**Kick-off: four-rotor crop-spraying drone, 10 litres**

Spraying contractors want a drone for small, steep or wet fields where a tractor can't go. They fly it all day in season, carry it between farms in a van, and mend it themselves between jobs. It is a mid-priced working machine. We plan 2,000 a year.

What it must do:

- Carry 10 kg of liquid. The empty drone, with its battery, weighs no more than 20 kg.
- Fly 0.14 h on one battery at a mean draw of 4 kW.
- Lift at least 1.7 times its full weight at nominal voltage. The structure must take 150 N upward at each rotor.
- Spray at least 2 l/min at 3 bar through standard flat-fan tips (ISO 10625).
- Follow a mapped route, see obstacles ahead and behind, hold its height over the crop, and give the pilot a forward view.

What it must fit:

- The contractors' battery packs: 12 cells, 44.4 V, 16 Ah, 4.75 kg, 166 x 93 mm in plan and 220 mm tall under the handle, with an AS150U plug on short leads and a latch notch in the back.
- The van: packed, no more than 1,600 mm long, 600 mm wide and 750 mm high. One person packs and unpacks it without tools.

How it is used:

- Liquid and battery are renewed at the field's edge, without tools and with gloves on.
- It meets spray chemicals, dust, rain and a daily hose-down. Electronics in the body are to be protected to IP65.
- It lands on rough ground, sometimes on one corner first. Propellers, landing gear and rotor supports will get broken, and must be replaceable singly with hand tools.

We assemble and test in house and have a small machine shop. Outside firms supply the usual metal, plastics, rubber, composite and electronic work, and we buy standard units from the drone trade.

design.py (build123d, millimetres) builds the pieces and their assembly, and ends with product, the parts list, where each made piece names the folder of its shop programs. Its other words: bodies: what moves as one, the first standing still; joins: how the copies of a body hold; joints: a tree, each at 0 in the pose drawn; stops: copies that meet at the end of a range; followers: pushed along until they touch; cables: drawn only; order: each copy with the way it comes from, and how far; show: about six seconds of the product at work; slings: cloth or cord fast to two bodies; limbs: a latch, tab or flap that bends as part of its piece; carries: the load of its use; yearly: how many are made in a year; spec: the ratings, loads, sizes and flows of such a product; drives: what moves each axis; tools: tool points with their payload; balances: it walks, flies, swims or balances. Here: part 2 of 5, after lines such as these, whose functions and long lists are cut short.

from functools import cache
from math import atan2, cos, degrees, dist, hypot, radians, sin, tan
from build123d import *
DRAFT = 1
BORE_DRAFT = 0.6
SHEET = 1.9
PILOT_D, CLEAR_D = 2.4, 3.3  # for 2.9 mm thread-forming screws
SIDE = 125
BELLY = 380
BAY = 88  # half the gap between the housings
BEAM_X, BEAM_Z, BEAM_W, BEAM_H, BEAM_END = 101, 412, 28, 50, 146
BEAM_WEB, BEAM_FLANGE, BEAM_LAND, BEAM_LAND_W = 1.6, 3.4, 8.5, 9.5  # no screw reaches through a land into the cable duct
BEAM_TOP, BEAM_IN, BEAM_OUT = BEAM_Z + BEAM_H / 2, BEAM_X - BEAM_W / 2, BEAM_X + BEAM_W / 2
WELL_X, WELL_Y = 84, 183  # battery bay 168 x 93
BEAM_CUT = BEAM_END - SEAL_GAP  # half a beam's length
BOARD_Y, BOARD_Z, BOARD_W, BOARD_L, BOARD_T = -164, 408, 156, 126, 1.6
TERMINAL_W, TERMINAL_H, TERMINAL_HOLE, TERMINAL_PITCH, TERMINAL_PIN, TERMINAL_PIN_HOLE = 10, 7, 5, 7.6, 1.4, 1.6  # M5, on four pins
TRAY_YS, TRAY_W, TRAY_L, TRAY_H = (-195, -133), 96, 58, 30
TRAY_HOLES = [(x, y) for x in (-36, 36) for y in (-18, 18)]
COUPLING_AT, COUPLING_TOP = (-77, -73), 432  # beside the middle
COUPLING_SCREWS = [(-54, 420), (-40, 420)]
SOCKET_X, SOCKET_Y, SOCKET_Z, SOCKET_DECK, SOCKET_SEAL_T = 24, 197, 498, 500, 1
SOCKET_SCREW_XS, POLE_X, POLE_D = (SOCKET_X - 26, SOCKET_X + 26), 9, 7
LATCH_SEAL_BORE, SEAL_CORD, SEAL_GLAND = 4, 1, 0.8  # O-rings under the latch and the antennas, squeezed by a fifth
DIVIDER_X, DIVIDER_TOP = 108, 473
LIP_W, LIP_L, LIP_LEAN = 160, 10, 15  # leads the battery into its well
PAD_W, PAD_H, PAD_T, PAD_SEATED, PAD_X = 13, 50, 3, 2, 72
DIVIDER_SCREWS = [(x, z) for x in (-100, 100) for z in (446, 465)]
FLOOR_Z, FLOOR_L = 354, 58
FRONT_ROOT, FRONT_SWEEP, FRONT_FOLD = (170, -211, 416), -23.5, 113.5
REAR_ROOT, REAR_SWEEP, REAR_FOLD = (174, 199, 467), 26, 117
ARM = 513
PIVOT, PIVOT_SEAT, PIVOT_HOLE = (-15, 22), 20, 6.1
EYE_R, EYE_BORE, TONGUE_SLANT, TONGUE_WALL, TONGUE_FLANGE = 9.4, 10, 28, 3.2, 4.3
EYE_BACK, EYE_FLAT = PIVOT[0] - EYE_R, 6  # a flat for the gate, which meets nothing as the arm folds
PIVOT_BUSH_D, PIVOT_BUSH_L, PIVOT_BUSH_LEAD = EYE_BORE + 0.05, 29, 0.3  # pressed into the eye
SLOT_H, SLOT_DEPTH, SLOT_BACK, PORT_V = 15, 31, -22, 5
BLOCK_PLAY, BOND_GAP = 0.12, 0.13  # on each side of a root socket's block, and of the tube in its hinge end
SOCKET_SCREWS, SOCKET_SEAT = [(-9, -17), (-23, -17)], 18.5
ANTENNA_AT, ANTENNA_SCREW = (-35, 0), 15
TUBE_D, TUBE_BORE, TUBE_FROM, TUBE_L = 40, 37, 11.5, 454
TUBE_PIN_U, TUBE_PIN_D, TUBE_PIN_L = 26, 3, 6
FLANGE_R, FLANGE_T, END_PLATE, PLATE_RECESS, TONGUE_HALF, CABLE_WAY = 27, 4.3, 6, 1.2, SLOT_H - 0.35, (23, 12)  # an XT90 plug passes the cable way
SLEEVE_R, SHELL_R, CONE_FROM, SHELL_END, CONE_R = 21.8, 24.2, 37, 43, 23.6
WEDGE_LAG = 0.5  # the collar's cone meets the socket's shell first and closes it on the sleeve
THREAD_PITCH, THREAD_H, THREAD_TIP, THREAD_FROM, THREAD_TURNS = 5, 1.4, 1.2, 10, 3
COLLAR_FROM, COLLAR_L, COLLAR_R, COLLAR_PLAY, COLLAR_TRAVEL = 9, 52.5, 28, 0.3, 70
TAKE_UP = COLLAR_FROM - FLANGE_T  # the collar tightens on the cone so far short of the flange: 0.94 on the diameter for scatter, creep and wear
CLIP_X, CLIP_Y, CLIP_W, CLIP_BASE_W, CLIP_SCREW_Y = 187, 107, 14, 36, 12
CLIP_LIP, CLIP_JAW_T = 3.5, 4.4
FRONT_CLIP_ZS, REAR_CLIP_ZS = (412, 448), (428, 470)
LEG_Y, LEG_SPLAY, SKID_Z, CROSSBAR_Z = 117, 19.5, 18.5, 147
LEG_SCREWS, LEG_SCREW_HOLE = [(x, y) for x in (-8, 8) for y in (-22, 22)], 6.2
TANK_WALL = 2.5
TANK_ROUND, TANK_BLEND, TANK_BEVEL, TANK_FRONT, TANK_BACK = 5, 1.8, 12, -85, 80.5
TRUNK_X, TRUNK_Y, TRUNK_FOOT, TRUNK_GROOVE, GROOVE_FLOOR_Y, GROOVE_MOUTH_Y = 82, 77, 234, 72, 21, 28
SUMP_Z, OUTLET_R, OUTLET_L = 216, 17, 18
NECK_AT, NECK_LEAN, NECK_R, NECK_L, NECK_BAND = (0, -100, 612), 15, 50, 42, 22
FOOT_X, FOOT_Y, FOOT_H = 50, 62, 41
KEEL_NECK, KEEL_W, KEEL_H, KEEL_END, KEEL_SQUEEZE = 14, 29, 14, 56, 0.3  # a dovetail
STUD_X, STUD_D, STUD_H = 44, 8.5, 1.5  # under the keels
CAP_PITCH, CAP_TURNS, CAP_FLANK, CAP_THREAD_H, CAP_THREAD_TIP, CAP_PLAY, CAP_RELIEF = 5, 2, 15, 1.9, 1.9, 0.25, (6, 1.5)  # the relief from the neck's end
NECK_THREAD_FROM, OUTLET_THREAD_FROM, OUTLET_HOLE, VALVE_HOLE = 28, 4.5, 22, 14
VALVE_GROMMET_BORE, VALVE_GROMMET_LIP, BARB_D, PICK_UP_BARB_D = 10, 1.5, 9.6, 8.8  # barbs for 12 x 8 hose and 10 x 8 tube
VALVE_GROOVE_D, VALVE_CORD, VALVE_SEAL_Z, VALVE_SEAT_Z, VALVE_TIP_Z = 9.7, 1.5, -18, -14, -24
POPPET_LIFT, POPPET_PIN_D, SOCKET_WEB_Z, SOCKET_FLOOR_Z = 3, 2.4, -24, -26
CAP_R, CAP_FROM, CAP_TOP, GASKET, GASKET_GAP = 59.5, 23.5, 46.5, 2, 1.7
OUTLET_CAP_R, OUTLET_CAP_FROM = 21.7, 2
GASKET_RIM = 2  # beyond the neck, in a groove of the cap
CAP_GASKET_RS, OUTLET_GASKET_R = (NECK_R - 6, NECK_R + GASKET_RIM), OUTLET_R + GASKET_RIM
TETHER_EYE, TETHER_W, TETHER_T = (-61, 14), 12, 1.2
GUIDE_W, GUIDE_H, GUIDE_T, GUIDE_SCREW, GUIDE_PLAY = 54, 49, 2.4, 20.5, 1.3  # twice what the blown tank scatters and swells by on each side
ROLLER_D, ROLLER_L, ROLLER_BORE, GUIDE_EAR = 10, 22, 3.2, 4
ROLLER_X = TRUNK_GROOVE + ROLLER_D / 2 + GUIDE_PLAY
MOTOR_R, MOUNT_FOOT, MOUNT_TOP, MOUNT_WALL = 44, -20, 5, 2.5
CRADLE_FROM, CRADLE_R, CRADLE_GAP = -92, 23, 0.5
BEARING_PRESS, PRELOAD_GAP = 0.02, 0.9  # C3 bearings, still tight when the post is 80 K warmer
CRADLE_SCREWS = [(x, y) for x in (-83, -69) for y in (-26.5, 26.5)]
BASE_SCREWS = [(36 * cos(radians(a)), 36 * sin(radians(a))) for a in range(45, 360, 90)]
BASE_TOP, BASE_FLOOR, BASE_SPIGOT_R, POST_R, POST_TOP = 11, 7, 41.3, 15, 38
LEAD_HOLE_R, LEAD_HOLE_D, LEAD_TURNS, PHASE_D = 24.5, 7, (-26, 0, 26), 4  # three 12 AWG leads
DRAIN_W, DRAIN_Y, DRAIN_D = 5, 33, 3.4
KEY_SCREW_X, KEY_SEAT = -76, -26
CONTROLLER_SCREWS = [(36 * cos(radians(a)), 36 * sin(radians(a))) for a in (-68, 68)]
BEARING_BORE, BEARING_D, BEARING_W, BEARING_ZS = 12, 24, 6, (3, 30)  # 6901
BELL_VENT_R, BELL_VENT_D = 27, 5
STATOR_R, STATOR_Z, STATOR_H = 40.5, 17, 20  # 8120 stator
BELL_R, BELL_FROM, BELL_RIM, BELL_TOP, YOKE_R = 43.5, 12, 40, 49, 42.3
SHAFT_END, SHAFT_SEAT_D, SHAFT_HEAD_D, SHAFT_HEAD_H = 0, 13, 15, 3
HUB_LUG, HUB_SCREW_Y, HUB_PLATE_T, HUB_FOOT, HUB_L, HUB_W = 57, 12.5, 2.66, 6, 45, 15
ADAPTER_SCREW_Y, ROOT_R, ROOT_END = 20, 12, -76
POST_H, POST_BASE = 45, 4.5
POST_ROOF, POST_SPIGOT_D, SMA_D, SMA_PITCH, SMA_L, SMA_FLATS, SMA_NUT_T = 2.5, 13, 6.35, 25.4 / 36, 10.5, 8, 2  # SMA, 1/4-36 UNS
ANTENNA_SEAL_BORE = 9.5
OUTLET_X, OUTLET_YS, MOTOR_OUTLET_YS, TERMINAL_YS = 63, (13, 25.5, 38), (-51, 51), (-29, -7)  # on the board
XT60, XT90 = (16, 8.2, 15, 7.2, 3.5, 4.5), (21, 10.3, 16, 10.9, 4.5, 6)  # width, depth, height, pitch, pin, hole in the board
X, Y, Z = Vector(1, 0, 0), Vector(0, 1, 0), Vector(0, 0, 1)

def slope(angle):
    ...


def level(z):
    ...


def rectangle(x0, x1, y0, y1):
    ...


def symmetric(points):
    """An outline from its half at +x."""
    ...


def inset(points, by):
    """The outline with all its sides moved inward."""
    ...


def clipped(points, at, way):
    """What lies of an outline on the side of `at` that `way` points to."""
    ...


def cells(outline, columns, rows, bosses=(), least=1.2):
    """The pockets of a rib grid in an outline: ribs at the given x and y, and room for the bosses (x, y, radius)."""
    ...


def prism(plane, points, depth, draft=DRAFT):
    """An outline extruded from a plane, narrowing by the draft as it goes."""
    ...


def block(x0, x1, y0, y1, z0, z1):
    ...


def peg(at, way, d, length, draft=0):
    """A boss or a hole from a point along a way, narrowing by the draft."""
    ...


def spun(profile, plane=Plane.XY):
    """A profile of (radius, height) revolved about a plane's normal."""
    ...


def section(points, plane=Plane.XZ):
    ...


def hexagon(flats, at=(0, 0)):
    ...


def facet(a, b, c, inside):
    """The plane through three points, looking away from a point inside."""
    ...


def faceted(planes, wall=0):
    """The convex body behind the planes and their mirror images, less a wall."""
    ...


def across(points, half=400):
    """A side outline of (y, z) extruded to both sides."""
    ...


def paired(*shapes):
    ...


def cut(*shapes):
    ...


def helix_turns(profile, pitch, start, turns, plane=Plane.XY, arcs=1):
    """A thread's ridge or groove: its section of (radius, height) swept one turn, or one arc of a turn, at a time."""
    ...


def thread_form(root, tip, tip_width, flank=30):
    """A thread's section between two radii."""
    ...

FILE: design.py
def make_socket_seal():
    """Under the tail cover's deck: its lips wipe the battery socket and the plug guard."""
    with BuildPart() as part:
        add(prism(level(0), rectangle(1, 62, -11.5, 12.5), SOCKET_SEAL_T))
        with BuildSketch():
            with Locations((SOCKET_X, 0)):
                RectangleRounded(35.4, 11.4, 2.7)
            with Locations((GUARD_LINE[1][0], 0)):
                Rectangle(SHEET - 0.4, GUARD_W - 0.4)
            with Locations((SOCKET_SCREW_XS[1], 0)):
                Circle(3.2)
        extrude(amount=SOCKET_SEAL_T, taper=-DRAFT, mode=Mode.SUBTRACT)
    return part.part


# ---------------------------------------------------------------- tank

NECK = Plane(NECK_AT, x_dir=X, z_dir=(0, -sin(radians(NECK_LEAN)), cos(radians(NECK_LEAN))))
TANK_INSIDE = (0, 0, 520)
TANK_FLANK = facet((124, -76, 488), (118, 79, 510), (64, -18, 611), TANK_INSIDE)


def rounded(body, radius):
    return body.fillet(radius, body.edges())


def keel(wall):
    """A rounded dovetail along x, under the trunk's floor at z = 0."""
    rail = across(inset(symmetric([(KEEL_NECK / 2, 9), (KEEL_NECK / 2, -4), (KEEL_W / 2, -KEEL_H)]), wall), KEEL_END - wall)
    return rail.fillet(TANK_ROUND - wall, rail.edges().filter_by(lambda e: e.center().Z < 6))


@cache
def tank_body(wall=0):
    """The tank's outside, or with a wall its inside."""
    side = SIDE - 1
    planes = [TANK_FLANK, NECK, Plane((side, 0, 0), z_dir=X), Plane((0, 0, BEAM_TOP), z_dir=-Z), Plane((0, TANK_BACK, 0), z_dir=Y),
              Plane((side, 0, BEAM_TOP + TANK_BEVEL), z_dir=(1, 0, -1)), Plane((side, TANK_BACK - 10, 0), z_dir=(1, 1, 0)),
              *(facet((0, *a), (0, *b), (9, *b), TANK_INSIDE) for a, b in (((-163, 587), (-152, 600)), ((62, 605), (TANK_BACK, 586))))]
    chin = across(inset([(TANK_FRONT, 400), (TANK_FRONT, 467), (-176, 607), (-500, 607), (-500, 400)], -wall), 450)
    nape = across(inset([(-58, 645), (-12, 617), (136, 593), (136, 850), (-58, 850)], -wall), 450)
    bevel = block(0, 200, -250, 0, 400, 700)  # down the chin's edge and the front corner
    for plane in (facet((side, TANK_FRONT + TANK_BEVEL, 470), (106, TANK_FRONT, 467), (54, -163, 587), TANK_INSIDE), Plane((side, TANK_FRONT + TANK_BEVEL, 0), z_dir=(1, -1, 0))):
        bevel = bevel.split(plane.offset(-wall), keep=Keep.TOP)
    on_flank = [(-96, 566), (-90, 585), (-20, 612), (0, 660), (130, 660), (130, 524), (-62, 506)]
    panel = [tuple(TANK_FLANK.to_local_coords(TANK_FLANK.intersect(Axis((0, y, z), X))))[:2] for y, z in on_flank]
    panel = prism(TANK_FLANK.offset(2 - wall), inset(panel, -2.4 - wall * slope(20)), -12, 50)
    top = rounded(faceted(planes, wall).cut(chin, nape, *paired(bevel)).cut(*paired(panel)), TANK_ROUND - wall)
    plan = symmetric([(56, -TRUNK_Y), (TRUNK_X, -53), (TRUNK_X, -GROOVE_MOUTH_Y), (TRUNK_GROOVE, -GROOVE_FLOOR_Y), (TRUNK_GROOVE, GROOVE_FLOOR_Y), (TRUNK_X, GROOVE_MOUTH_Y),
                      (TRUNK_X, 53), (56, TRUNK_Y)])  # no groove in front
    trunk = prism(level(TRUNK_FOOT + wall), inset(plan, wall), BEAM_TOP - TRUNK_FOOT + 8, 0)
    trunk = trunk.fillet(7, trunk.edges().filter_by(Axis.Z))
    trunk = trunk.fillet(TANK_ROUND - wall, trunk.edges().group_by(Axis.Z)[0])
    sump = rounded(prism(level(TRUNK_FOOT + wall + 9), inset(rectangle(-54, 54, -45, 45), wall * 0.8), SUMP_Z - TRUNK_FOOT - 9, 12), TANK_ROUND - wall)
    band, bore = NECK_R + 2 - wall, NECK_R - wall
    neck = spun([(0, -6), (band, -6), (band, NECK_BAND - 0.8), (band + 0.6, NECK_BAND), (bore, NECK_BAND + 3.5 - wall / 4), (bore, NECK_L + wall), (0, NECK_L + wall)], NECK)
    outlet = peg((0, 0, SUMP_Z + 6), -Z, 2 * (OUTLET_R - wall), OUTLET_L + 6 - wall)
    studs = paired(peg((STUD_X, 0, wall - KEEL_H), -Z, STUD_D - wall, STUD_H - wall / 5, 45))
    keels = [keel(wall).fuse(*studs).translate((0, y, TRUNK_FOOT)) for y in (-FOOT_Y, FOOT_Y)]
    grip = across(inset([(-50, 606), (-30, 670), (20, 669), (TANK_BACK - 3, 662), (TANK_BACK - 2, 578)], wall), 13 - wall)
    grip = grip.fillet(16 - wall, [e for e in grip.edges().filter_by(Axis.X) if e.center().Z > 650 and abs(e.center().Y - 20) > 5])
    eye = across(inset([(-28, 604), (-14, 656), (61, 650), (61, 590)], -wall), 20)
    grip = grip - eye.fillet(6 + wall, [e for e in eye.edges().filter_by(Axis.X) if e.center().Z > 640])
    grip = grip.fillet(4.5 - wall, [e for e in grip.edges() if e.bounding_box().size.X < 0.1 and e.bounding_box().max.Z > 610])
    for limb in (trunk, sump, neck, outlet, *keels, grip):
        whole = top + limb
        top = whole.fillet(TANK_BLEND + wall, new_edges(top, limb, combined=whole))
    return top


OUTLET = Plane((0, 0, SUMP_Z), x_dir=X, z_dir=-Z)


def tank_outside():
    threads = [turn for r, start, plane in ((NECK_R, NECK_THREAD_FROM, NECK), (OUTLET_R, OUTLET_THREAD_FROM, OUTLET))
               for turn in helix_turns(thread_form(r - 0.3, r + CAP_THREAD_H, CAP_THREAD_TIP, CAP_FLANK), CAP_PITCH, start, CAP_TURNS, plane)]
    return tank_body().fuse(*threads)


def make_tank():
    with BuildPart() as part:
        add(tank_outside())
        cut(tank_body(TANK_WALL))
        cut(peg((0, 0, SUMP_Z - OUTLET_L), Z, OUTLET_HOLE, 4), peg((*COUPLING_AT, BEAM_TOP), Z, VALVE_HOLE, 4))
    return part.part


CAP_GROOVE_H, CAP_GROOVE_TIP = CAP_THREAD_H + 0.3, CAP_THREAD_TIP + 0.1


def thread_cap(neck_r, neck_l, start):
    """Bore, relief and trapezoidal thread of a cap, and under its roof the groove that keeps the gasket's rim."""  # cut on the lathe
    bore, root, rim, roof = neck_r + CAP_PLAY, neck_r + CAP_GROOVE_H, neck_r + GASKET_RIM, neck_l + GASKET_GAP
    low, high = (neck_l - back for back in CAP_RELIEF)
    cut(spun([(neck_r - 2, 0), (bore, 0), (bore, low), (root + 0.05, low), (root + 0.05, high), (bore, high), (bore, roof - GASKET), (rim, roof - GASKET), (rim, roof), (neck_r - 2, roof)]))
    for turn in helix_turns(thread_form(bore - 0.3, root, CAP_GROOVE_TIP, CAP_FLANK), CAP_PITCH, start - 2 * CAP_PITCH, CAP_TURNS + 3):
        cut(turn & block(-70, 70, -70, 70, -10, high - 1))


def fill_cap_blank():
    bore, roof = NECK_R + CAP_PLAY, NECK_L + GASKET_GAP
    with BuildPart() as part:
        for z, r in ((CAP_FROM, CAP_R), (CAP_TOP - 1.5, CAP_R - 0.4)):
            with BuildSketch(level(z)) as skirt:  # twelve lobes for the hand
                Circle(r)
                with PolarLocations(r + 7.4, 12):
                    Circle(12, mode=Mode.SUBTRACT)
                fillet(skirt.vertices(), 5)
        loft(ruled=True)
        revolve(section([(0, roof), (54.3, roof), (54, CAP_TOP - 0.7), (53, CAP_TOP), (49.7, CAP_TOP), (49.4, CAP_TOP - 0.6), (48.6, CAP_TOP - 0.6), (48.3, CAP_TOP), (44, CAP_TOP),
                         (14, CAP_TOP + 2.5), (0, CAP_TOP + 2.5)]), Axis.Z)
        add([Rot(0, 0, a) * prism(level(CAP_TOP - 0.5), rectangle(16, 45, -1.2, 1.2), 2, 5) for a in range(18, 360, 72)])
        cut(spun([(0, CAP_FROM), (NECK_R + CAP_GROOVE_H + 0.2, CAP_FROM), (bore, CAP_FROM + 2.8), (bore - 0.2, roof), (44, roof), (14, roof + 2.5), (7.6, roof + 2.5), (7.5, roof - 1),
                  (5.1, roof - 1), (4.98, CAP_TOP + 2.5), (0, CAP_TOP + 2.5)]))
        cut(*(Rot(0, 0, a) * prism(level(CAP_FROM), [(54.2, 0), (53.6, -8), (CAP_R - 2.6, -5), (CAP_R - 2.6, 5), (53.6, 8)], CAP_TOP - CAP_FROM - 3.5, 0.5) for a in range(15, 360, 30)))
    return part.part


def make_fill_cap():
    with BuildPart() as part:
        add(fill_cap_blank())
        thread_cap(NECK_R, NECK_L, NECK_THREAD_FROM)
    return part.part


def make_cap_gasket():
    with BuildPart() as part:
        with BuildSketch():
            Circle(CAP_GASKET_RS[1])
            Circle(CAP_GASKET_RS[0], mode=Mode.SUBTRACT)
        extrude(amount=GASKET)
    return part.part


def make_vent():
    under, top = NECK_L + GASKET_GAP - 1.1, CAP_TOP + 2.5
    with BuildPart() as part:
        revolve(section([(4, under - 2.5), (4.7, under - 2.5), (5.6, under), (5, under), (5, top), (6, top), (6, top + 3), (13, top + 3), (13, top + 4.5), (1, top + 5.5), (1, top), (4, top)]), Axis.Z)
        cut(*(Rot(0, 0, a) * block(-7, 7, -0.8, 0.8, under - 3, top - 0.8) for a in (0, 90)))  # four barbed legs
    return part.part


def ring_window():
    with BuildSketch(Plane.YZ.offset(46)) as window:
        with Locations((0, TETHER_EYE[1])):
            SlotOverall(30, 5)
    return extrude(window.sketch, 60, mode=Mode.PRIVATE)


def make_neck_ring():
    y, h = TETHER_EYE
    with BuildPart() as part:
        revolve(section([(NECK_R + 1.95, h - 7), (NECK_R + 5, h - 7), (NECK_R + 5.1, h), (NECK_R + 5, h + 7), (NECK_R + 2.2, h + 7)]), Axis.Z)
        inner = TETHER_W / 2 + 0.2
        ear = peg((inner, y, h), X, 12, 3.6, DRAFT) + prism(Plane.YZ.offset(inner), rectangle(y, -NECK_R - 3, h - 5, h + 5), 3.6)
        add(paired(ear & prism(Plane.XZ, [(inner, h), (inner + 0.2, h - 9), (inner + 3.3, h - 9), (inner + 3.5, h), (inner + 3.3, h + 9), (inner + 0.2, h + 9)], 80, 0)))
        cut(peg((-20, y, h), X, 3.2, 40))
        cut(*paired(ring_window()))
    return part.part


def make_tether():
    (y, h), top = TETHER_EYE, CAP_TOP + 4.6
    bend = (top - h + 2) / 2
    with BuildPart() as part:
        with BuildSketch(Plane.YZ):
            with BuildLine():
                Line((y, h - 2), (y - 13, h - 2))
                ThreePointArc((y - 13, h - 2), (y - 13 - bend, h - 2 + bend), (y - 13, top))
                Line((y - 13, top), (-5, top))
            trace(line_width=TETHER_T)
            with Locations((y, h)):
                Circle(3.5)
                Circle(1.6, mode=Mode.SUBTRACT)
        extrude(amount=TETHER_W / 2, both=True)
        add(peg((0, 0, top - TETHER_T / 2), Z, 22, TETHER_T))
        cut(peg((0, 0, top - 2), Z, 12.4, 4))
    return part.part


def outlet_cap_blank():
    bore, roof = OUTLET_R + CAP_PLAY, OUTLET_L + GASKET_GAP
    with BuildPart() as part:
        revolve(section([(bore, OUTLET_CAP_FROM), (OUTLET_CAP_R, OUTLET_CAP_FROM), (OUTLET_CAP_R - 0.3, roof + 2.4), (0, roof + 2.4), (0, roof), (bore - 0.2, roof)]), Axis.Z)
        for a in range(0, 360, 30):
            add(Rot(0, 0, a) * prism(level(OUTLET_CAP_FROM), rectangle(OUTLET_CAP_R - 2, OUTLET_CAP_R + 0.9, -2, 2), roof - 1))
    return part.part

def make_outlet_cap():
    with BuildPart() as part:
        add(outlet_cap_blank())
        thread_cap(OUTLET_R, OUTLET_L, OUTLET_THREAD_FROM)
    return part.part


def make_outlet_gasket():
    with BuildPart() as part:
        with BuildSketch():
            Circle(OUTLET_GASKET_R)
        extrude(amount=GASKET)
    return part.part


def make_strainer():
    """Its bead snaps behind the outlet's end, and the cap's gasket presses its rim home. It is open below: with the cap off, the tank drains through it,
    and it is drawn out by the bar across its mouth."""
    plug = OUTLET_HOLE / 2 + 0.045
    with BuildPart() as part:
        revolve(section([(8, -0.3), (plug + 2, -0.3), (plug + 2, 0), (plug, 0), (plug, TANK_WALL + 0.3), (plug + 0.4, TANK_WALL + 0.3), (plug - 0.5, 5), (9, 5), (9, 34), (4, 34), (4, 43),
                         (PICK_UP_BARB_D / 2, 43), (3.8, 48), (3.2, 48), (3.2, 32), (8, 32)]), Axis.Z)
        add(peg((-8.5, 0, 2), X, 2.5, 17))
        cut(*(peg((0, 0, z), way, 4, 12) for z in (7.5, 17, 26.5) for way in (X, Y, -X, -Y)))
    return part.part


def make_tank_valve():
    """Its stem squeezes the grommet in the tank's wall; the lower barb locks it there, the upper takes the pick-up tube, which passes the grommet with it."""
    stem, under, over = VALVE_GROMMET_BORE / 2 + 0.3, -VALVE_GROMMET_LIP, TANK_WALL + VALVE_GROMMET_LIP
    with BuildPart() as part:
        revolve(section([(3.5, VALVE_TIP_Z), (4.6, VALVE_TIP_Z), (6, VALVE_TIP_Z + 3), (6, under - 2), (8.5, under - 2), (8.5, under), (stem, under), (stem, over), (stem + 0.5, over),
                         (4, over + 3), (4, 13), (PICK_UP_BARB_D / 2, 13), (3.7, 18), (3.1, 18), (3.1, -5.8), (4.9, -7.6), (4.9, VALVE_SEAT_Z), (3.5, VALVE_SEAT_Z)]), Axis.Z)
        cut(spun(rectangle(VALVE_GROOVE_D / 2, 7, VALVE_SEAL_Z - 1.05, VALVE_SEAL_Z + 1.05)))
    return part.part


def make_valve_poppet():
    """In the valve's frame, shut: its head lies on the seat and its stem ends flush with the valve's tip. Three vanes guide it."""
    with BuildPart() as part:
        add([peg((0, 0, VALVE_SEAT_Z), Z, 7.6, 1.5), peg((0, 0, VALVE_TIP_Z), Z, POPPET_PIN_D, VALVE_SEAT_Z - VALVE_TIP_Z)])
        add([Rot(0, 0, a) * block(0, 3.35, -0.3, 0.3, VALVE_TIP_Z, VALVE_SEAT_Z - POPPET_LIFT) for a in (0, 120, 240)])
    return part.part


def make_valve_grommet():
    bore, r, lip = VALVE_GROMMET_BORE / 2, VALVE_HOLE / 2, VALVE_GROMMET_LIP
    with BuildPart() as part:
        revolve(section([(bore, -lip), (r + 2, -lip), (r + 2, 0), (r, 0), (r, TANK_WALL), (r + 0.7, TANK_WALL), (r - 0.5, TANK_WALL + lip), (bore, TANK_WALL + lip)]), Axis.Z)
    return part.part


def make_o_ring(bore, cord):
    with BuildPart() as part:
        Torus((bore + cord) / 2, cord / 2)
    return part.part


def make_tank_socket():
    """The cup that the tank's valve plugs into; origin at the middle of its funnel mouth. A pin on a web across its throat lifts the valve's poppet."""
    wall_y, pin_top = -BAY - COUPLING_AT[1], BEAM_TOP + VALVE_TIP_Z + POPPET_LIFT - COUPLING_TOP
    with BuildPart() as part:
        revolve(section([(8.2, 0), (9.5, 0), (9.1, -20), (6.8, -23), (6.7, -28), (4.5, -28), (4.45, -36), (BARB_D / 2, -37), (4.1, -42), (0, -42), (0, SOCKET_FLOOR_Z),
                         (4.2, SOCKET_FLOOR_Z), (4.3, -20.5), (6.02, -20), (6.2, -4)]), Axis.Z)
        add([prism(level(SOCKET_FLOOR_Z), rectangle(-4.8, 4.8, -0.85, 0.85), 5), peg((0, 0, SOCKET_WEB_Z), Z, POPPET_PIN_D, pin_top - SOCKET_WEB_Z, DRAFT)])
        add(prism(level(0), rectangle(-3, COUPLING_SCREWS[1][0] - COUPLING_AT[0] + 6, wall_y - 0.4, wall_y + 3), -20, 0.5) & block(-9, 60, wall_y, 0, -30, 0))
        add(prism(level(0), rectangle(-1.5, 1.5, wall_y + 1, -8.6), -20, 0.5))
        cut(peg((0, 0, SOCKET_WEB_Z), -Z, 6.2, 19, -0.5), *(peg((x - COUPLING_AT[0], wall_y, z - COUPLING_TOP), Y, CLEAR_D, 4) for x, z in COUPLING_SCREWS))
    return part.part


def keel_slot():
    return keel(KEEL_SQUEEZE).translate((-FOOT_X, 0, 0))


def make_tank_foot():
    """Slides on to a keel's end until the keel's stud drops into its pocket; the tank's weight keeps it there."""
    with BuildPart() as part:
        add(prism(level(0), [(-18, -14.5), (7, -14.5), (20, -2), (20, 2), (7, 14.5), (-18, 14.5)], -FOOT_H, DRAFT))
        cut(keel_slot(), peg((STUD_X - FOOT_X, 0, 2 - KEEL_H), -Z, STUD_D - 0.8, FOOT_H, -2))
    return part.part


def make_tank_guide():
    """On a beam's inner face; z points at the tank, x up and y along the beam. The roller holds the tank sideways, and four runners, which lie along the
    flanks of the trunk's groove and have a ramp at the top, hold it fore and aft."""
    reach = BEAM_IN - ROLLER_X
    with BuildPart() as part:
        with BuildSketch():
            RectangleRounded(GUIDE_H, GUIDE_W, 4)
        extrude(amount=GUIDE_T, taper=DRAFT)
        for k in (-1, 1):
            add(prism(level(2), rectangle(-5, 5, k * (ROLLER_L / 2 + 0.2), k * (ROLLER_L / 2 + 0.2 + GUIDE_EAR)), reach + 1.6))
            away = Vector(0, k * (TRUNK_X - TRUNK_GROOVE), GROOVE_MOUTH_Y - GROOVE_FLOOR_Y).normalized()
            on_flank = Vector(GUIDE_H / 2 - 11, k * GROOVE_FLOOR_Y, BEAM_IN - TRUNK_GROOVE) - away * GUIDE_PLAY
            for x0, x1 in ((2 - GUIDE_H / 2, -5.5), (5.5, GUIDE_H / 2 - 2)):
                runner = prism(level(2), rectangle(x0, x1, k * (GROOVE_FLOOR_Y + 0.5), k * (GROOVE_FLOOR_Y + 4.3)), 10)
                add(runner.split(Plane(on_flank, z_dir=away), keep=Keep.BOTTOM).split(Plane(on_flank, z_dir=away + X * slope(20)), keep=Keep.BOTTOM))
        cut(peg((0, -20, reach), Y, ROLLER_BORE, 40), *(peg((x, 0, 0), Z, CLEAR_D, 3) for x in (-GUIDE_SCREW, GUIDE_SCREW)))
    return part.part


def make_guide_roller():
    with BuildPart() as part:
        with BuildSketch():
            Circle(ROLLER_D / 2)
            Circle(ROLLER_BORE / 2, mode=Mode.SUBTRACT)
        extrude(amount=ROLLER_L)
        chamfer(part.edges().filter_by(GeomType.CIRCLE).group_by(SortBy.RADIUS)[-1], 0.5)
    return part.part


# ---------------------------------------------------------------- frame

BEAM_SECTION = rectangle(-BEAM_W / 2, BEAM_W / 2, -BEAM_H / 2, BEAM_H / 2)
BEAM_DUCT_X, BEAM_DUCT_Z, BEAM_LAND_X, BEAM_LAND_Z = BEAM_W / 2 - BEAM_WEB, BEAM_H / 2 - BEAM_FLANGE, BEAM_W / 2 - BEAM_LAND_W - 1, BEAM_H / 2 - BEAM_LAND
BEAM_HOLLOW = [(-BEAM_DUCT_X, -BEAM_LAND_Z), (-BEAM_LAND_X, -BEAM_LAND_Z), (-BEAM_LAND_X, -BEAM_DUCT_Z), (BEAM_LAND_X, -BEAM_DUCT_Z), (BEAM_LAND_X, -BEAM_LAND_Z),
               (BEAM_DUCT_X, -BEAM_LAND_Z), (BEAM_DUCT_X, BEAM_DUCT_Z), (-BEAM_LAND_X - 2, BEAM_DUCT_Z), (-BEAM_LAND_X - 2, BEAM_LAND_Z), (-BEAM_DUCT_X, BEAM_LAND_Z)]
BEAM_TAPS = [(dx, y + dy, -BEAM_H / 2) for y in (-LEG_Y, LEG_Y) for dx, dy in LEG_SCREWS]
BEAM_PILOTS = [((-BEAM_W / 2, 0, k * GUIDE_SCREW), X, 2.5, 6) for k in (-1, 1)]


def make_side_beam():
    """Two lands below take the leg screws; the tank guide's screws end blind in the lands at -x."""
    with BuildPart() as part:
        extrude(section(BEAM_SECTION) - section(BEAM_HOLLOW), BEAM_CUT, both=True)
        cut(*(peg(at, Z, 4, BEAM_LAND) for at in BEAM_TAPS), *(peg(*pilot) for pilot in BEAM_PILOTS))
    return part.part


def divider_flat():
    with BuildSketch() as flat:
        with Locations((0, (BEAM_TOP + 0.5 + DIVIDER_TOP) / 2 - BEAM_TOP)):
            RectangleRounded(2 * DIVIDER_X, DIVIDER_TOP - BEAM_TOP - 0.5, 3)
            with GridLocations(48, 16, 3, 2):
                SlotOverall(28, 7, mode=Mode.SUBTRACT)
        with Locations([(x, z - BEAM_TOP) for x, z in DIVIDER_SCREWS]):
            Circle(CLEAR_D / 2, mode=Mode.SUBTRACT)
    return flat.sketch


LIP_FROM = DIVIDER_TOP - BEAM_TOP + 1
LIP_LINE = [(LIP_FROM - 3, SHEET / 2), (LIP_FROM, SHEET / 2), (LIP_FROM + LIP_L * cos(radians(LIP_LEAN)), SHEET / 2 + LIP_L * sin(radians(LIP_LEAN)))]


def make_divider():
    """Its lip leans over to the tank's back, so that the battery finds no ledge there."""
    with BuildPart() as part:
        extrude(divider_flat(), SHEET)
        add(strip(LIP_LINE, LIP_W).rotate(Axis.Z, 90))
    return part.part


def make_battery_pad():
    """The battery stands on two of them, which take up the play under its latch."""
    with BuildPart() as part:
        with BuildSketch():
            Rectangle(PAD_W, PAD_H)
        extrude(amount=PAD_T)
    return part.part


def strip(points, width):
    """A strip of sheet bent along its middle line of (x, z), with an inside radius of one thickness."""
    with BuildSketch(Plane.XZ) as edge:
        with BuildLine():
            FilletPolyline(points, radius=1.5 * SHEET)
        trace(line_width=SHEET)
    return extrude(edge.sketch, width / 2, both=True, mode=Mode.PRIVATE)


FLOOR_WEB_X = WELL_X + 0.1 + SHEET / 2  # the webs stand clear of the battery bay
FLOOR_HALF = [(FLOOR_WEB_X, SHEET / 2), (FLOOR_WEB_X, BELLY - FLOOR_Z + SHEET / 2), (SIDE - 5.5, BELLY - FLOOR_Z + SHEET / 2)]
FLOOR_SLOTS, FLOOR_SLOT = [(x, 0) for x in range(-60, 61, 20)], (34, 7)


def make_battery_floor():
    with BuildPart() as part:
        add(strip([(-x, z) for x, z in reversed(FLOOR_HALF)] + FLOOR_HALF, FLOOR_L))
        with BuildSketch():
            with Locations(FLOOR_SLOTS):
                SlotOverall(*FLOOR_SLOT, rotation=90)
        extrude(amount=SHEET, mode=Mode.SUBTRACT)
        cut(*paired(*(peg((BEAM_X + x, y, BELLY - FLOOR_Z), Z, LEG_SCREW_HOLE, SHEET) for x, y in LEG_SCREWS)))
    return part.part


GUARD_LINE, GUARD_W, GUARD_WINDOW = [(SOCKET_SCREW_XS[0] - 5, SHEET / 2), (57, SHEET / 2), (57, 85)], 19, (37, 13)
GUARD_TRIMS = [[(10, 12), (6, 16), (6, 31), (10, 35)], [(10, 81.5), (6, 85.5), (10, 85.5)]]  # y and height: its neck and its corners


def guard_openings():
    with BuildSketch() as openings:
        with Locations((SOCKET_X, 0)):
            RectangleRounded(*GUARD_WINDOW, 3)
        with Locations([(x, 0) for x in SOCKET_SCREW_XS]):
            Circle(CLEAR_D / 2)
    return openings.sketch


def make_plug_guard():
    with BuildPart() as part:
        add(strip(GUARD_LINE, GUARD_W))
        extrude(guard_openings(), SHEET, mode=Mode.SUBTRACT)
        cut(*(across([(k * y, h) for y, h in trim], 60) for trim in GUARD_TRIMS for k in (-1, 1)))
    return part.part


def shoulder_plate_flat():
    with BuildSketch() as flat:
        Polygon(*reversed(inset([(0, -27), (-45.5, -41), (-49, 8), (-63, 44.8), (0, 30)], 0.6)), align=None)
        fillet(flat.vertices().sort_by(Axis.X)[-2:], 4.5)
        with Locations([(ANTENNA_AT[0], ANTENNA_AT[1] + k * ANTENNA_SCREW) for k in (-1, 1)]):
            Circle(1.7, mode=Mode.SUBTRACT)
        with Locations(ANTENNA_AT):
            Circle(POST_SPIGOT_D / 2 + 0.15, mode=Mode.SUBTRACT)
    return flat.sketch


def make_shoulder_plate():
    with BuildPart() as part:
        extrude(shoulder_plate_flat(), SHEET)
    return part.part


JACK_SEAT = POST_H - POST_ROOF


def post_bore():
    """Its hexagon keeps the antenna's jack from turning."""
    return [peg((0, 0, 0.1 - SHEET), Z, 10.4, JACK_SEAT - 2.1 + SHEET - 0.1, BORE_DRAFT), prism(level(JACK_SEAT), hexagon(SMA_FLATS + 0.1), -2.2, -BORE_DRAFT), peg((0, 0, JACK_SEAT), Z, 6.5, POST_ROOF)]


def make_antenna_post():
    """Its spigot lines the shoulder plate's hole."""
    with BuildPart() as part:
        with BuildSketch():
            SlotOverall(2 * ANTENNA_SCREW + 10, 17, rotation=90)
        extrude(amount=POST_BASE, taper=DRAFT)
        add([peg((0, 0, 0), Z, 14, POST_H, BORE_DRAFT), peg((0, 0, 0), -Z, POST_SPIGOT_D, SHEET - 0.1, DRAFT)])
        cut(*post_bore(), *(peg((0, k * ANTENNA_SCREW, 0), Z, 3.4, POST_BASE) for k in (-1, 1)))
    return part.part


def make_antenna_jack():
    """z = 0 is its shoulder."""
    with BuildPart() as part:
        extrude(section(hexagon(SMA_FLATS), Plane.XY), -2)
        add([peg((0, 0, 0), Z, SMA_D, SMA_L), peg((0, 0, -2), -Z, 4.5, 10)])
    return part.part


def make_jack_nut():
    with BuildPart() as part:
        with BuildSketch():
            RegularPolygon(SMA_FLATS / 2, 6, major_radius=False)
            Circle(SMA_D / 2, mode=Mode.SUBTRACT)
        extrude(amount=SMA_NUT_T)
    return part.part


def make_antenna():
    """An O-ring in its foot seals the jack's room against the post's top."""
    recess, gland = ANTENNA_SEAL_BORE / 2, ANTENNA_SEAL_BORE / 2 + 1.25 * SEAL_CORD
    with BuildPart() as part:
        revolve(section([(0, SMA_L - POST_ROOF), (SMA_D / 2, SMA_L - POST_ROOF), (SMA_D / 2, SMA_NUT_T + 0.5), (recess, SMA_NUT_T + 0.5), (recess, SEAL_GLAND), (gland, SEAL_GLAND), (gland, 0),
                         (15, 0), (16, 1), (16, 7), (14.5, 8), (14.5, 19), (11.5, 21), (11.5, 61), (10.5, 62.5), (0, 62.5)]), Axis.Z)
        cut(*(peg((16.6 * cos(radians(a)), 16.6 * sin(radians(a)), 0), Z, 3, 8) for a in range(0, 360, 20)))
    return part.part


def clip_holes(screws):
    return [peg((0, k * CLIP_SCREW_Y, z), X, CLEAR_D, 4) for k in (-1, 1) for z in screws]


def arm_clip(gusset, side, screws, faces):
    """A C that a folded arm snaps into: x from the housing's side, z from the arm's axis. One jaw stands stiff on the waffled gusset; the other, above
    the arm for side 1, is a spring with a lip. gusset: its outline from the spring's root to the stiff jaw; faces: those that are cored."""
    reach, jaw, lip = CLIP_X - SIDE, TUBE_D / 2 + 0.1, TUBE_D / 2 - CLIP_LIP

    def arc(r, angles):
        return [(reach + r * cos(radians(a)), r * sin(radians(a))) for a in angles]

    stiff = [(reach - 6, -24.5), (reach + 20, -24.5), (reach + 20, -22.5), (reach + 1.5, -20.2), (reach, -15)]
    spring = [(reach, 15), (reach + 5, lip), (reach + 12.5, lip), (reach + 21, 22), (reach + 21, 24.5), (reach + 12.5, lip + 4.6), *arc(jaw + CLIP_JAW_T, range(75, 166, 15))]
    outline, waffle = ([(x, side * z) for x, z in points] for points in ([*gusset, *stiff, *spring], [*gusset, stiff[0], *arc(jaw, range(255, 179, -15))]))
    with BuildPart() as part:
        add([prism(Plane.XZ, outline, k * CLIP_W / 2, BORE_DRAFT) for k in (-1, 1)])
        cut(*(peg((reach, 0, 0), Y * k, 2 * jaw, CLIP_W, -BORE_DRAFT) for k in (-1, 1)))
        foot = rectangle(-2, 3, screws[0] - 6, screws[1] + 6)
        add([prism(Plane.XZ, foot, k * CLIP_W / 2, 0) for k in (-1, 1)] + [prism(Plane.XZ.offset(k * CLIP_W / 2), foot, k * (CLIP_BASE_W - CLIP_W) / 2, BORE_DRAFT) for k in (-1, 1)])
        cut(block(-5, 0, -30, 30, -90, 90), *clip_holes(screws))
        grid = cells(clipped(inset(waffle, 1.6), (3.1, 0), (1, 0)), range(11, 50, 9), range(-54, 63, 9), (), 0.6)
        cut(*(prism(Plane.XZ.offset(-k * CLIP_W / 2), cell, k * (CLIP_W - 2) / len(faces)) for cell in grid for k in faces))
    return part.part


FRONT_CLIP_SCREWS = [z - REAR_ROOT[2] for z in FRONT_CLIP_ZS]
REAR_CLIP_SCREWS = [z - FRONT_ROOT[2] for z in REAR_CLIP_ZS]


def make_front_clip():
    return arm_clip([(35.5, 0), (28, -7), (20, -12), (1, -14), (1, -60), (18, -60), (26, -47), (38, -32)], 1, FRONT_CLIP_SCREWS, (-1, 1))


def make_rear_clip(hand):
    return arm_clip([(36, 0.5), (31, -3), (22, -7), (1, -7), (1, -59.5), (18, -59.5), (25, -58), (30, -52), (41, -34), (48, -28)], -1, REAR_CLIP_SCREWS, (hand,))


TRAY_PLAN = symmetric([(TRAY_W / 2 - 6, -TRAY_L / 2), (TRAY_W / 2, 6 - TRAY_L / 2), (TRAY_W / 2, TRAY_L / 2 - 6), (TRAY_W / 2 - 6, TRAY_L / 2)])


def make_control_tray():
    with BuildPart() as part:
        add(prism(level(TRAY_H - 14), TRAY_PLAN, 14))
        cut(prism(level(TRAY_H - 14), inset(TRAY_PLAN, 2), 12))
        add([peg((*p, 0), Z, 9.4, TRAY_H - 1, -DRAFT) for p in TRAY_HOLES])
        cut(*(peg((*p, 2.2), Z, 6, TRAY_H, -DRAFT) for p in TRAY_HOLES), *(peg((*p, 0), Z, CLEAR_D, 3) for p in TRAY_HOLES))
    return part.part


BOARD_HOLES = [(x, y - BOARD_Y + dy) for y in TRAY_YS for x, dy in TRAY_HOLES]


def make_power_board():
    with BuildPart() as part:
        with BuildSketch():
            RectangleRounded(BOARD_W, BOARD_L, 4)
            with Locations(BOARD_HOLES):
                Circle(1.6, mode=Mode.SUBTRACT)
            with Locations([(k * OUTLET_X, y) for k in (-1, 1) for y in TERMINAL_YS]):
                Circle(TERMINAL_HOLE / 2, mode=Mode.SUBTRACT)
                with GridLocations(TERMINAL_PITCH, TERMINAL_PITCH, 2, 2):
                    Circle(TERMINAL_PIN_HOLE / 2, mode=Mode.SUBTRACT)
            for (*_, pitch, _, hole), ys in ((XT60, OUTLET_YS), (XT90, MOTOR_OUTLET_YS)):
                with Locations([(k * OUTLET_X, y) for k in (-1, 1) for y in ys]):
                    with GridLocations(pitch, 0, 2, 1):
                        Circle(hole / 2, mode=Mode.SUBTRACT)
        extrude(amount=BOARD_T)
    return part.part


# ---------------------------------------------------------------- folding arms

ALONG_ARM = Plane.YZ
SOCKET_PILOTS = [((*p, k * SLOT_H), -Z * k, PILOT_D, 11) for p in SOCKET_SCREWS for k in (-1, 1)]


def root_socket_blank():
    """A threaded half shell on a block that fills the back of the shoulder's slot; the flange bears on the shoulder with its rim."""
    bore, drop, rim = SLEEVE_R + 0.1, slope(BORE_DRAFT), FLANGE_R - 2.2
    with BuildPart() as part:
        add(spun([(11.5, PLATE_RECESS - 0.4), (bore - 3, PLATE_RECESS - 0.4), (bore - 0.5, PLATE_RECESS + 0.6), (rim - 1.4, PLATE_RECESS + 0.6), (rim, 0), (FLANGE_R, 0),
                  (FLANGE_R, FLANGE_T - 0.8), (SHELL_R, FLANGE_T), (SHELL_R, CONE_FROM), (CONE_R, SHELL_END), (bore, SHELL_END + 0.1),
                  (bore, END_PLATE + 3.5), (bore - 0.8, END_PLATE + 1.4), (bore - 3, END_PLATE), (11.5, END_PLATE - 0.4)], ALONG_ARM))
        ridges = helix_turns(thread_form(SHELL_R - 0.3, SHELL_R + THREAD_H, THREAD_TIP), THREAD_PITCH, THREAD_FROM, THREAD_TURNS + 1, ALONG_ARM)
        add([r & block(0, 60, -40, -5, -SHELL_R + 1, SHELL_R - 1) for r in ridges])
        side = [(u, k * (SLOT_H + u * drop - BLOCK_PLAY)) for u, k in ((2, -1), (2, 1), (-30, 1), (-30, -1))]
        add([prism(Plane.XZ, side, -SLOT_BACK - 2 * BLOCK_PLAY, 0), block(0, 2, -FLANGE_R, SLOT_BACK + 1, -SLOT_H + 1, SLOT_H - 1) & peg((0, 0, 0), X, 2 * FLANGE_R - 1, 2)])
        cut(block(-40, 60, 0, 40, -40, 40))
        for x0, x1 in ((-34, SOCKET_SCREWS[1][0] - 2.8), (SOCKET_SCREWS[1][0] + 2.8, SOCKET_SCREWS[0][0] - 2.8), (SOCKET_SCREWS[0][0] + 2.8, PLATE_RECESS + 1)):
            cut(prism(Plane.XZ.offset(13), rectangle(x0, x1, -11.4, 11.4), 6))
        cut(prism(Plane.XZ, rectangle(-34, PLATE_RECESS + 1.3, -11.7, 11.7), 13.5))
    return part.part


def make_root_socket():
    with BuildPart() as part:
        add(root_socket_blank())
        cut(*(peg(*hole) for hole in SOCKET_PILOTS))
    return part.part


def cable_way():
    """Through the hinge end's floor, on the side away from the pivot."""
    with BuildSketch(ALONG_ARM) as opening:
        with Locations((-0.5 - CABLE_WAY[1] / 2, 0)):
            RectangleRounded(CABLE_WAY[1], CABLE_WAY[0], 2)
    return extrude(opening.sketch, TUBE_FROM + 1, taper=-BORE_DRAFT, mode=Mode.PRIVATE)


def tongue_plan():
    """From the sleeve's floor round the eye."""
    root, peak = END_PLATE + 2.7, PIVOT[1] + EYE_R * slope(45 + TONGUE_SLANT / 2)
    with BuildSketch() as plan:
        Polygon((root, 1), (root, peak - (root - EYE_BACK) * slope(TONGUE_SLANT)), (EYE_BACK, peak), (EYE_BACK, PIVOT[1] - EYE_FLAT), (-9, 1), align=None)
        fillet(plan.vertices().sort_by(Axis.Y)[-1], EYE_R)
    return plan.sketch


def tongue_pocket():
    """Cored from the cable's side. It leaves the eye's ring, the outer wall, and a flange above and below, which carry the arm's lift to the ends of the bush."""
    back, front = EYE_BACK + TONGUE_WALL, END_PLATE + 0.6
    outer_wall = Plane((*PIVOT, 0), z_dir=(sin(radians(TONGUE_SLANT)), cos(radians(TONGUE_SLANT)), 0)).offset(EYE_R - TONGUE_WALL)
    with BuildPart() as pocket:
        with BuildSketch(Plane.XZ):
            with Locations(((back + front) / 2, 0)):
                RectangleRounded(front - back, 2 * (TONGUE_HALF - TONGUE_FLANGE), 2)
        extrude(amount=PIVOT[1] - 0.2, dir=Y, taper=BORE_DRAFT)
        split(bisect_by=outer_wall, keep=Keep.BOTTOM)
        cut(peg((*PIVOT, -TONGUE_HALF), Z, EYE_BORE + 2 * TONGUE_WALL, 2 * TONGUE_HALF))
    return pocket.part


def hinge_end_blank():
    """The sleeve that is bonded over an arm's tube, with the hinge's eye on a boxed tongue and a wedge that fills the collar."""
    end, nose = SHELL_END + 4, END_PLATE + 0.7
    with BuildPart() as part:
        add(spun([(0, nose), (SLEEVE_R - 3, nose + 0.4), (SLEEVE_R, nose + 3), (SLEEVE_R, end - 3), (SLEEVE_R - 0.6, end), (0, end)], ALONG_ARM))
        add(spun([(SLEEVE_R - 3, nose + 0.6), (SHELL_R, nose + 1), (SHELL_R, CONE_FROM - WEDGE_LAG), (CONE_R, SHELL_END - WEDGE_LAG), (SLEEVE_R - 3, SHELL_END)], ALONG_ARM)
            & prism(ALONG_ARM, [(0, 0), (40, -45), (40, 45)], 60, 0))
        extrude(tongue_plan(), TONGUE_HALF, both=True, taper=BORE_DRAFT)
        cut(spun([(SHELL_R + 0.1, nose + 2), (SHELL_R + 0.1, FLANGE_T), (SHELL_R + 6, -2), (SHELL_R + 6, nose + 2)], ALONG_ARM))  # room for the collar to tighten
        cut(tongue_pocket())
        cut(peg((*PIVOT, -20), Z, EYE_BORE, 40), peg((TUBE_FROM, 0, 0), X, TUBE_D + 2 * BOND_GAP, end, -0.5), cable_way())
    return part.part


TUBE_PIN_HOLE = ((TUBE_PIN_U, SHELL_R, 0), -Y, TUBE_PIN_D, 6)


def make_hinge_end():
    with BuildPart() as part:
        add(hinge_end_blank())
        cut(peg(*TUBE_PIN_HOLE))
    return part.part


def make_pivot_bush():
    """Spreads the pivot bolt's load in the eye, and turns on the bolt."""
    with BuildPart() as part:
        Cylinder(PIVOT_BUSH_D / 2, PIVOT_BUSH_L)
        chamfer(part.edges().filter_by(GeomType.CIRCLE), PIVOT_BUSH_LEAD)
        Hole(PIVOT_HOLE / 2)
    return part.part


COLLAR_BORE, COLLAR_ROOT, COLLAR_RELIEF = SHELL_R + COLLAR_PLAY, SHELL_R + THREAD_H + COLLAR_PLAY, (28.5, 35.5)
COLLAR_CONE, CONE_STOCK = (COLLAR_RELIEF[1], SHELL_END + TAKE_UP), 0.25  # it runs on past the shell's end


def cone_r(u):
    return SHELL_R + (CONE_R - SHELL_R) * (u - CONE_FROM) / (SHELL_END - CONE_FROM)


def collar_blank():
    """The lock collar as moulded, along z, which is measured from the shoulder's face."""
    end = COLLAR_FROM + COLLAR_L
    inside = [(TUBE_D / 2 + 0.3, end), (TUBE_D / 2 + 0.45, end - 7), (SLEEVE_R + 0.4, COLLAR_CONE[1] + 4.5), *((cone_r(u) - CONE_STOCK, u) for u in COLLAR_CONE[::-1]),
              (COLLAR_BORE, COLLAR_FROM)]
    with BuildPart() as part:
        revolve(section([*inside, (COLLAR_R - 0.3, COLLAR_FROM), (COLLAR_R - 0.7, 40), (24.2, end - 7), (23.2, end - 6), (23, end)]), Axis.Z)
        add([Rot(0, 0, a) * prism(level(COLLAR_FROM), rectangle(COLLAR_R - 2, COLLAR_R + 0.7, -1.6, 1.6), 39.5 - COLLAR_FROM, BORE_DRAFT) for a in range(0, 360, 12)])
    return part.part


def make_lock_collar():
    low, high = COLLAR_RELIEF
    root = COLLAR_ROOT
    with BuildPart() as part:
        add(collar_blank())
        cut(spun([(0, 0), (COLLAR_BORE, 0), (COLLAR_BORE, low), (root + 0.05, low), (root + 0.05, high), *((cone_r(u), u) for u in COLLAR_CONE), (0, COLLAR_CONE[1])]))
        for turn in helix_turns(thread_form(COLLAR_BORE - 0.3, root, THREAD_TIP), THREAD_PITCH, THREAD_FROM - 2 * THREAD_PITCH, 7):
            cut(turn & block(-40, 40, -40, 40, 0, high - 1))
    return part.part


def make_arm_tube():
    """The hinge end's pin and the motor mount's key screw stand in holes square to each other, which set the rotor's axis upright."""
    with BuildPart() as part:
        with BuildSketch():
            Circle(TUBE_D / 2)
            Circle(TUBE_BORE / 2, mode=Mode.SUBTRACT)
        extrude(amount=TUBE_L)
        cut(peg((-TUBE_D, 0, TUBE_PIN_U - TUBE_FROM), X, TUBE_PIN_D, 2 * TUBE_D), peg((0, 0, ARM + KEY_SCREW_X - TUBE_FROM), -Y, 3.1, TUBE_D))
    return part.part


def clamp_pins(at):
    """Clearance and pilot hole of a clamp screw that comes from -y across a slit at y = 0."""
    return [peg((at[0], 0, at[1]), -Y, CLEAR_D, 9, -BORE_DRAFT), peg((at[0], 0, at[1]), Y, PILOT_D, 9.5)]


EAR_HEAD, EAR_TAIL, SLIT = 4.6, 8.6, 1.4


def add_ear(at, root):
    """A pair of clamp ears at (x, z), webbed to the tube's wall at root."""
    along = Vector(at[0] - root[0], at[1] - root[1]).normalized()
    web = [(p[0] + k * 3.4 * along.Y, p[1] - k * 3.4 * along.X) for p, k in ((root, 1), (at, 1), (at, -1), (root, -1))]
    add([peg((at[0], 0, at[1]), -Y, 8, EAR_HEAD, DRAFT), peg((at[0], 0, at[1]), Y, 8, EAR_TAIL, DRAFT), *(prism(Plane.XZ, web, k * 4) for k in (-1, 1))])


HOSE_CLIP_EAR, HOSE_AT = (0, -26), (7, -34.5)


def make_hose_clip():
    """A slit band on the arm, along x, with a C for the 8 mm hose."""
    with BuildPart() as part:
        add(spun([(TUBE_D / 2, 0), (TUBE_D / 2 + 0.06, -5), (TUBE_D / 2 + 2.2, -5), (TUBE_D / 2 + 2.3, 0), (TUBE_D / 2 + 2.2, 5), (TUBE_D / 2 + 0.06, 5)], ALONG_ARM))
        for k in (-1, 1):
            add([prism(ALONG_ARM, rectangle(-EAR_HEAD, EAR_TAIL, -30, -21), k * 3.6, 0.5), peg((0, *HOSE_AT), X * k, 12, 3.6, DRAFT)])
        cut(block(-9, 9, -SLIT / 2, SLIT / 2, -30.5, -15), peg((-9, *HOSE_AT), X, 8, 18), block(-9, 9, HOSE_AT[0] - 3.2, HOSE_AT[0] + 3.2, -45, HOSE_AT[1]), *clamp_pins(HOSE_CLIP_EAR))
    return part.part


# ---------------------------------------------------------------- drive units

TUBE_END = TUBE_FROM + TUBE_L - ARM
LAMP_AT, LAMP_Z, LAMP_HOLE = -47, -23.5, (-42, 6)


def half_clamp(way):
    """Half of the tube clamp with its ears: above the arm's axis for way 1, below it for -1."""
    barrel = spun([(0, CRADLE_FROM + 0.8), (TUBE_D / 2, CRADLE_FROM + 0.3), (CRADLE_R, CRADLE_FROM + 0.4), (CRADLE_R, -36), (0, -36)], ALONG_ARM)
    ears = prism(level(0), symmetric([(31, -88), (31, -64)]), way * 6.5, 2).rotate(Axis.Z, -90)
    rails = prism(level(0), symmetric([(26, -65), (26, -33)]), way * 5, 2).rotate(Axis.Z, -90)
    return (barrel + ears + rails) & block(-99, 0, -40, 40, *sorted((way * CRADLE_GAP, way * 40)))


def tube_seat(way):
    """The room for the tube's end in that half of the clamp."""
    return peg((TUBE_END + 5, 0, 0), -X, TUBE_D, 120).split(Plane((TUBE_END + 1.2, 0, 0), z_dir=(1, 0, way * 0.035)), keep=Keep.BOTTOM)


def gate_pad(z0, z1):
    """A flat on a round die casting's rim, where the gate is trimmed."""
    return block(MOTOR_R - 1.5, MOTOR_R, -3, 3, z0, z1)

def mount_blank():
    r, floor = MOTOR_R, MOUNT_FOOT + MOUNT_WALL
    with BuildPart() as part:
        revolve(section([(0, MOUNT_FOOT), (r - 4, MOUNT_FOOT), (r - 1.3, MOUNT_FOOT + 3), (r - 1.15, MOUNT_FOOT + 7), (r - 0.35, MOUNT_FOOT + 7), (r, -CRADLE_GAP), (r - 0.15, MOUNT_TOP), (0, MOUNT_TOP)]), Axis.Z)
        add([half_clamp(-1), gate_pad(-3.5, 2.5), prism(level(-17), rectangle(LAMP_AT - 15, LAMP_AT + 15, -9, 9), LAMP_Z + 17, 3)])
        add(peg((KEY_SCREW_X, 0, -TUBE_D / 2), -Z, 8, -KEY_SEAT - TUBE_D / 2, 3))
        cut(spun([(0, floor), (r - 5, floor), (r - 3.2, floor + 3), (BASE_SPIGOT_R + 0.15, MOUNT_TOP), (0, MOUNT_TOP)]), tube_seat(-1))
        add([peg((*p, MOUNT_TOP - 2.2), -Z, 8, MOUNT_TOP - floor - 1.7, -1.5) for p in BASE_SCREWS])
        webs = [Rot(0, 0, degrees(atan2(y, x))) * prism(level(MOUNT_TOP - 2.2), rectangle(36, r, -3.4, 3.4), floor - MOUNT_TOP + 1.7, -1.5) for x, y in BASE_SCREWS]
        add([web & spun([(0, floor - 1), (r - 4, floor - 1), (r - 2.2, floor + 3), (r - 1.4, MOUNT_TOP), (0, MOUNT_TOP)]) for web in webs])
        add([peg((0, k * ADAPTER_SCREW_Y, floor + 8), -Z, 7, 8.5, -2) for k in (-1, 1)])
        cut(prism(level(MOUNT_TOP + 1), rectangle(TUBE_END - 3, -37, -12.5, 12.5), -22, 3))  # the harness is laid in from above
    return part.part


MOUNT_DRILLS = [*(((*p, MOUNT_FOOT), Z, 3.4, 24) for p in BASE_SCREWS), *(((0, k * ADAPTER_SCREW_Y, MOUNT_FOOT), Z, 2.5, 12) for k in (-1, 1)),
                *(((0, k * DRAIN_Y, MOUNT_FOOT), Z, DRAIN_D, 5) for k in (-1, 1)), ((*LAMP_HOLE, LAMP_Z), Z, 3, 9)]


def make_motor_mount():
    with BuildPart() as part:
        add(mount_blank())
        cut(*(peg(*hole) for hole in MOUNT_DRILLS), *(peg((*p, 0), -Z, 3, 7) for p in CRADLE_SCREWS), peg((KEY_SCREW_X, 0, KEY_SEAT), Z, 3, 8))
    return part.part


def make_clamp_cap():
    with BuildPart() as part:
        add(half_clamp(1))
        cut(peg((0, 0, -1), Z, 2 * MOTOR_R + 0.7, 30, -1), tube_seat(1))
        cut(*(peg((*p, 0), Z, 3.4, 7, -1.5) for p in CRADLE_SCREWS), *(peg((*p, 6.5), Z, 6.2, 12, -2) for p in CRADLE_SCREWS))
    return part.part


LAND_FOOT, LAND_TOP, BEARING_TOP = BEARING_ZS[0] + BEARING_W, BEARING_ZS[1], BEARING_ZS[1] + BEARING_W
BASE_POST_R, BASE_LAND_R = POST_R - 0.02, 11  # a land between the bearings locates both outer rings
BASE_PLATE = [(BASE_SPIGOT_R, BEARING_ZS[0]), (BASE_SPIGOT_R, MOUNT_TOP), (MOTOR_R, MOUNT_TOP), (MOTOR_R - 0.15, BASE_TOP), (32, BASE_TOP), (31, BASE_FLOOR), (18, BASE_FLOOR),
              (17.5, STATOR_Z)]
BEARING_SEAT = BEARING_D - BEARING_PRESS
BASE_PROFILE = [(BEARING_SEAT / 2, BEARING_ZS[0] + 0.3), (BEARING_SEAT / 2 + 0.3, BEARING_ZS[0]), *BASE_PLATE, (BASE_POST_R, STATOR_Z), (BASE_POST_R, POST_TOP - 0.5),
                (BASE_POST_R - 0.5, POST_TOP), (BEARING_SEAT / 2 + 0.3, POST_TOP), (BEARING_SEAT / 2, POST_TOP - 0.3), (BEARING_SEAT / 2, LAND_TOP), (BASE_LAND_R, LAND_TOP),
                (BASE_LAND_R, LAND_FOOT), (BEARING_SEAT / 2, LAND_FOOT)]
LEAD_HOLES = [(LEAD_HOLE_R * cos(radians(a)), LEAD_HOLE_R * sin(radians(a))) for a in LEAD_TURNS]


def base_drains():
    """What comes in at the bell's vents runs out of the base's dish to both sides."""
    return [prism(level(BASE_FLOOR), rectangle(-DRAIN_W / 2, DRAIN_W / 2, k * 28, k * (MOTOR_R + 2)), BASE_TOP, -3) for k in (-1, 1)]


def make_motor_base():
    with BuildPart() as part:
        revolve(section(BASE_PROFILE), Axis.Z)
        add(gate_pad(MOUNT_TOP, BASE_TOP - 1))
        cut(*base_drains(), *(peg((*p, 0), Z, 3, 12) for p in BASE_SCREWS + CONTROLLER_SCREWS), *(peg((*p, 0), Z, LEAD_HOLE_D, 12) for p in LEAD_HOLES))
    return part.part


def make_lead_bush():
    """Seals one phase lead in the base's floor; z = 0 is the floor's underside."""
    r, bore, floor = LEAD_HOLE_D / 2, 0.95 * PHASE_D / 2, BASE_FLOOR - BEARING_ZS[0]
    with BuildPart() as part:
        revolve(section([(bore, -1.5), (r - 0.6, -1.5), (r + 0.7, 0), (r, 0), (r, floor), (r + 1.5, floor), (r + 1.2, floor + 1.2), (bore, floor + 1.2)]), Axis.Z)
    return part.part


BELL_FOOT, BELL_SEAT, BELL_HUB_R, BELL_FACE_R, BELL_BORE_R, BELL_SPIGOT_R = BEARING_TOP + PRELOAD_GAP, 42, 17, 19, SHAFT_SEAT_D / 2 - 0.018, YOKE_R - 0.02
BELL_UNDER = [(8.5, BELL_FOOT), (8.7, BELL_SEAT), (BELL_HUB_R, BELL_SEAT), (BELL_HUB_R + 1, 46), (39, 43), (39.5, BELL_RIM - 2)]
BELL_CROWN = [(BELL_R - 0.05, 41.5), (42.5, 42), (42.4, 44), (41.7, 45.1), (40.4, 45.7), (BELL_FACE_R + 1, BELL_TOP - 0.5)]
BELL_PROFILE = [(BELL_BORE_R, BELL_FOOT), *BELL_UNDER, (BELL_SPIGOT_R, BELL_RIM - 2), (BELL_SPIGOT_R, BELL_RIM), (BELL_R, BELL_RIM), *BELL_CROWN, (BELL_FACE_R, BELL_TOP),
                (BELL_BORE_R + 0.4, BELL_TOP), (BELL_BORE_R, BELL_TOP - 0.4)]


def bell_fins():
    return [Rot(0, 0, a) * prism(level(46), rectangle(22, 31, -1, 1), 2.6, 5) for a in range(10, 360, 20)]


def bell_vents():
    """Cooling air comes in between the fins and is flung out under the magnet ring."""
    return [Rot(0, 0, a) * peg((BELL_VENT_R, 0, BELL_TOP), -Z, BELL_VENT_D, 6, 3) for a in range(0, 360, 20)]


def make_bell():
    with BuildPart() as part:
        revolve(section(BELL_PROFILE), Axis.Z)
        add(bell_fins())
        cut(*bell_vents(), *(peg((0, k * HUB_SCREW_Y, 40), Z, 4, 10) for k in (-1, 1)))
    return part.part


CIRCLIP_GROOVE_D, CIRCLIP_GROOVE_W = 11.5, 1.1  # DIN 471 12 x 1
CENTRE_DEPTH, SHAFT_STEP = 2, BELL_FOOT + 0.5  # the journals pass freely through the bell
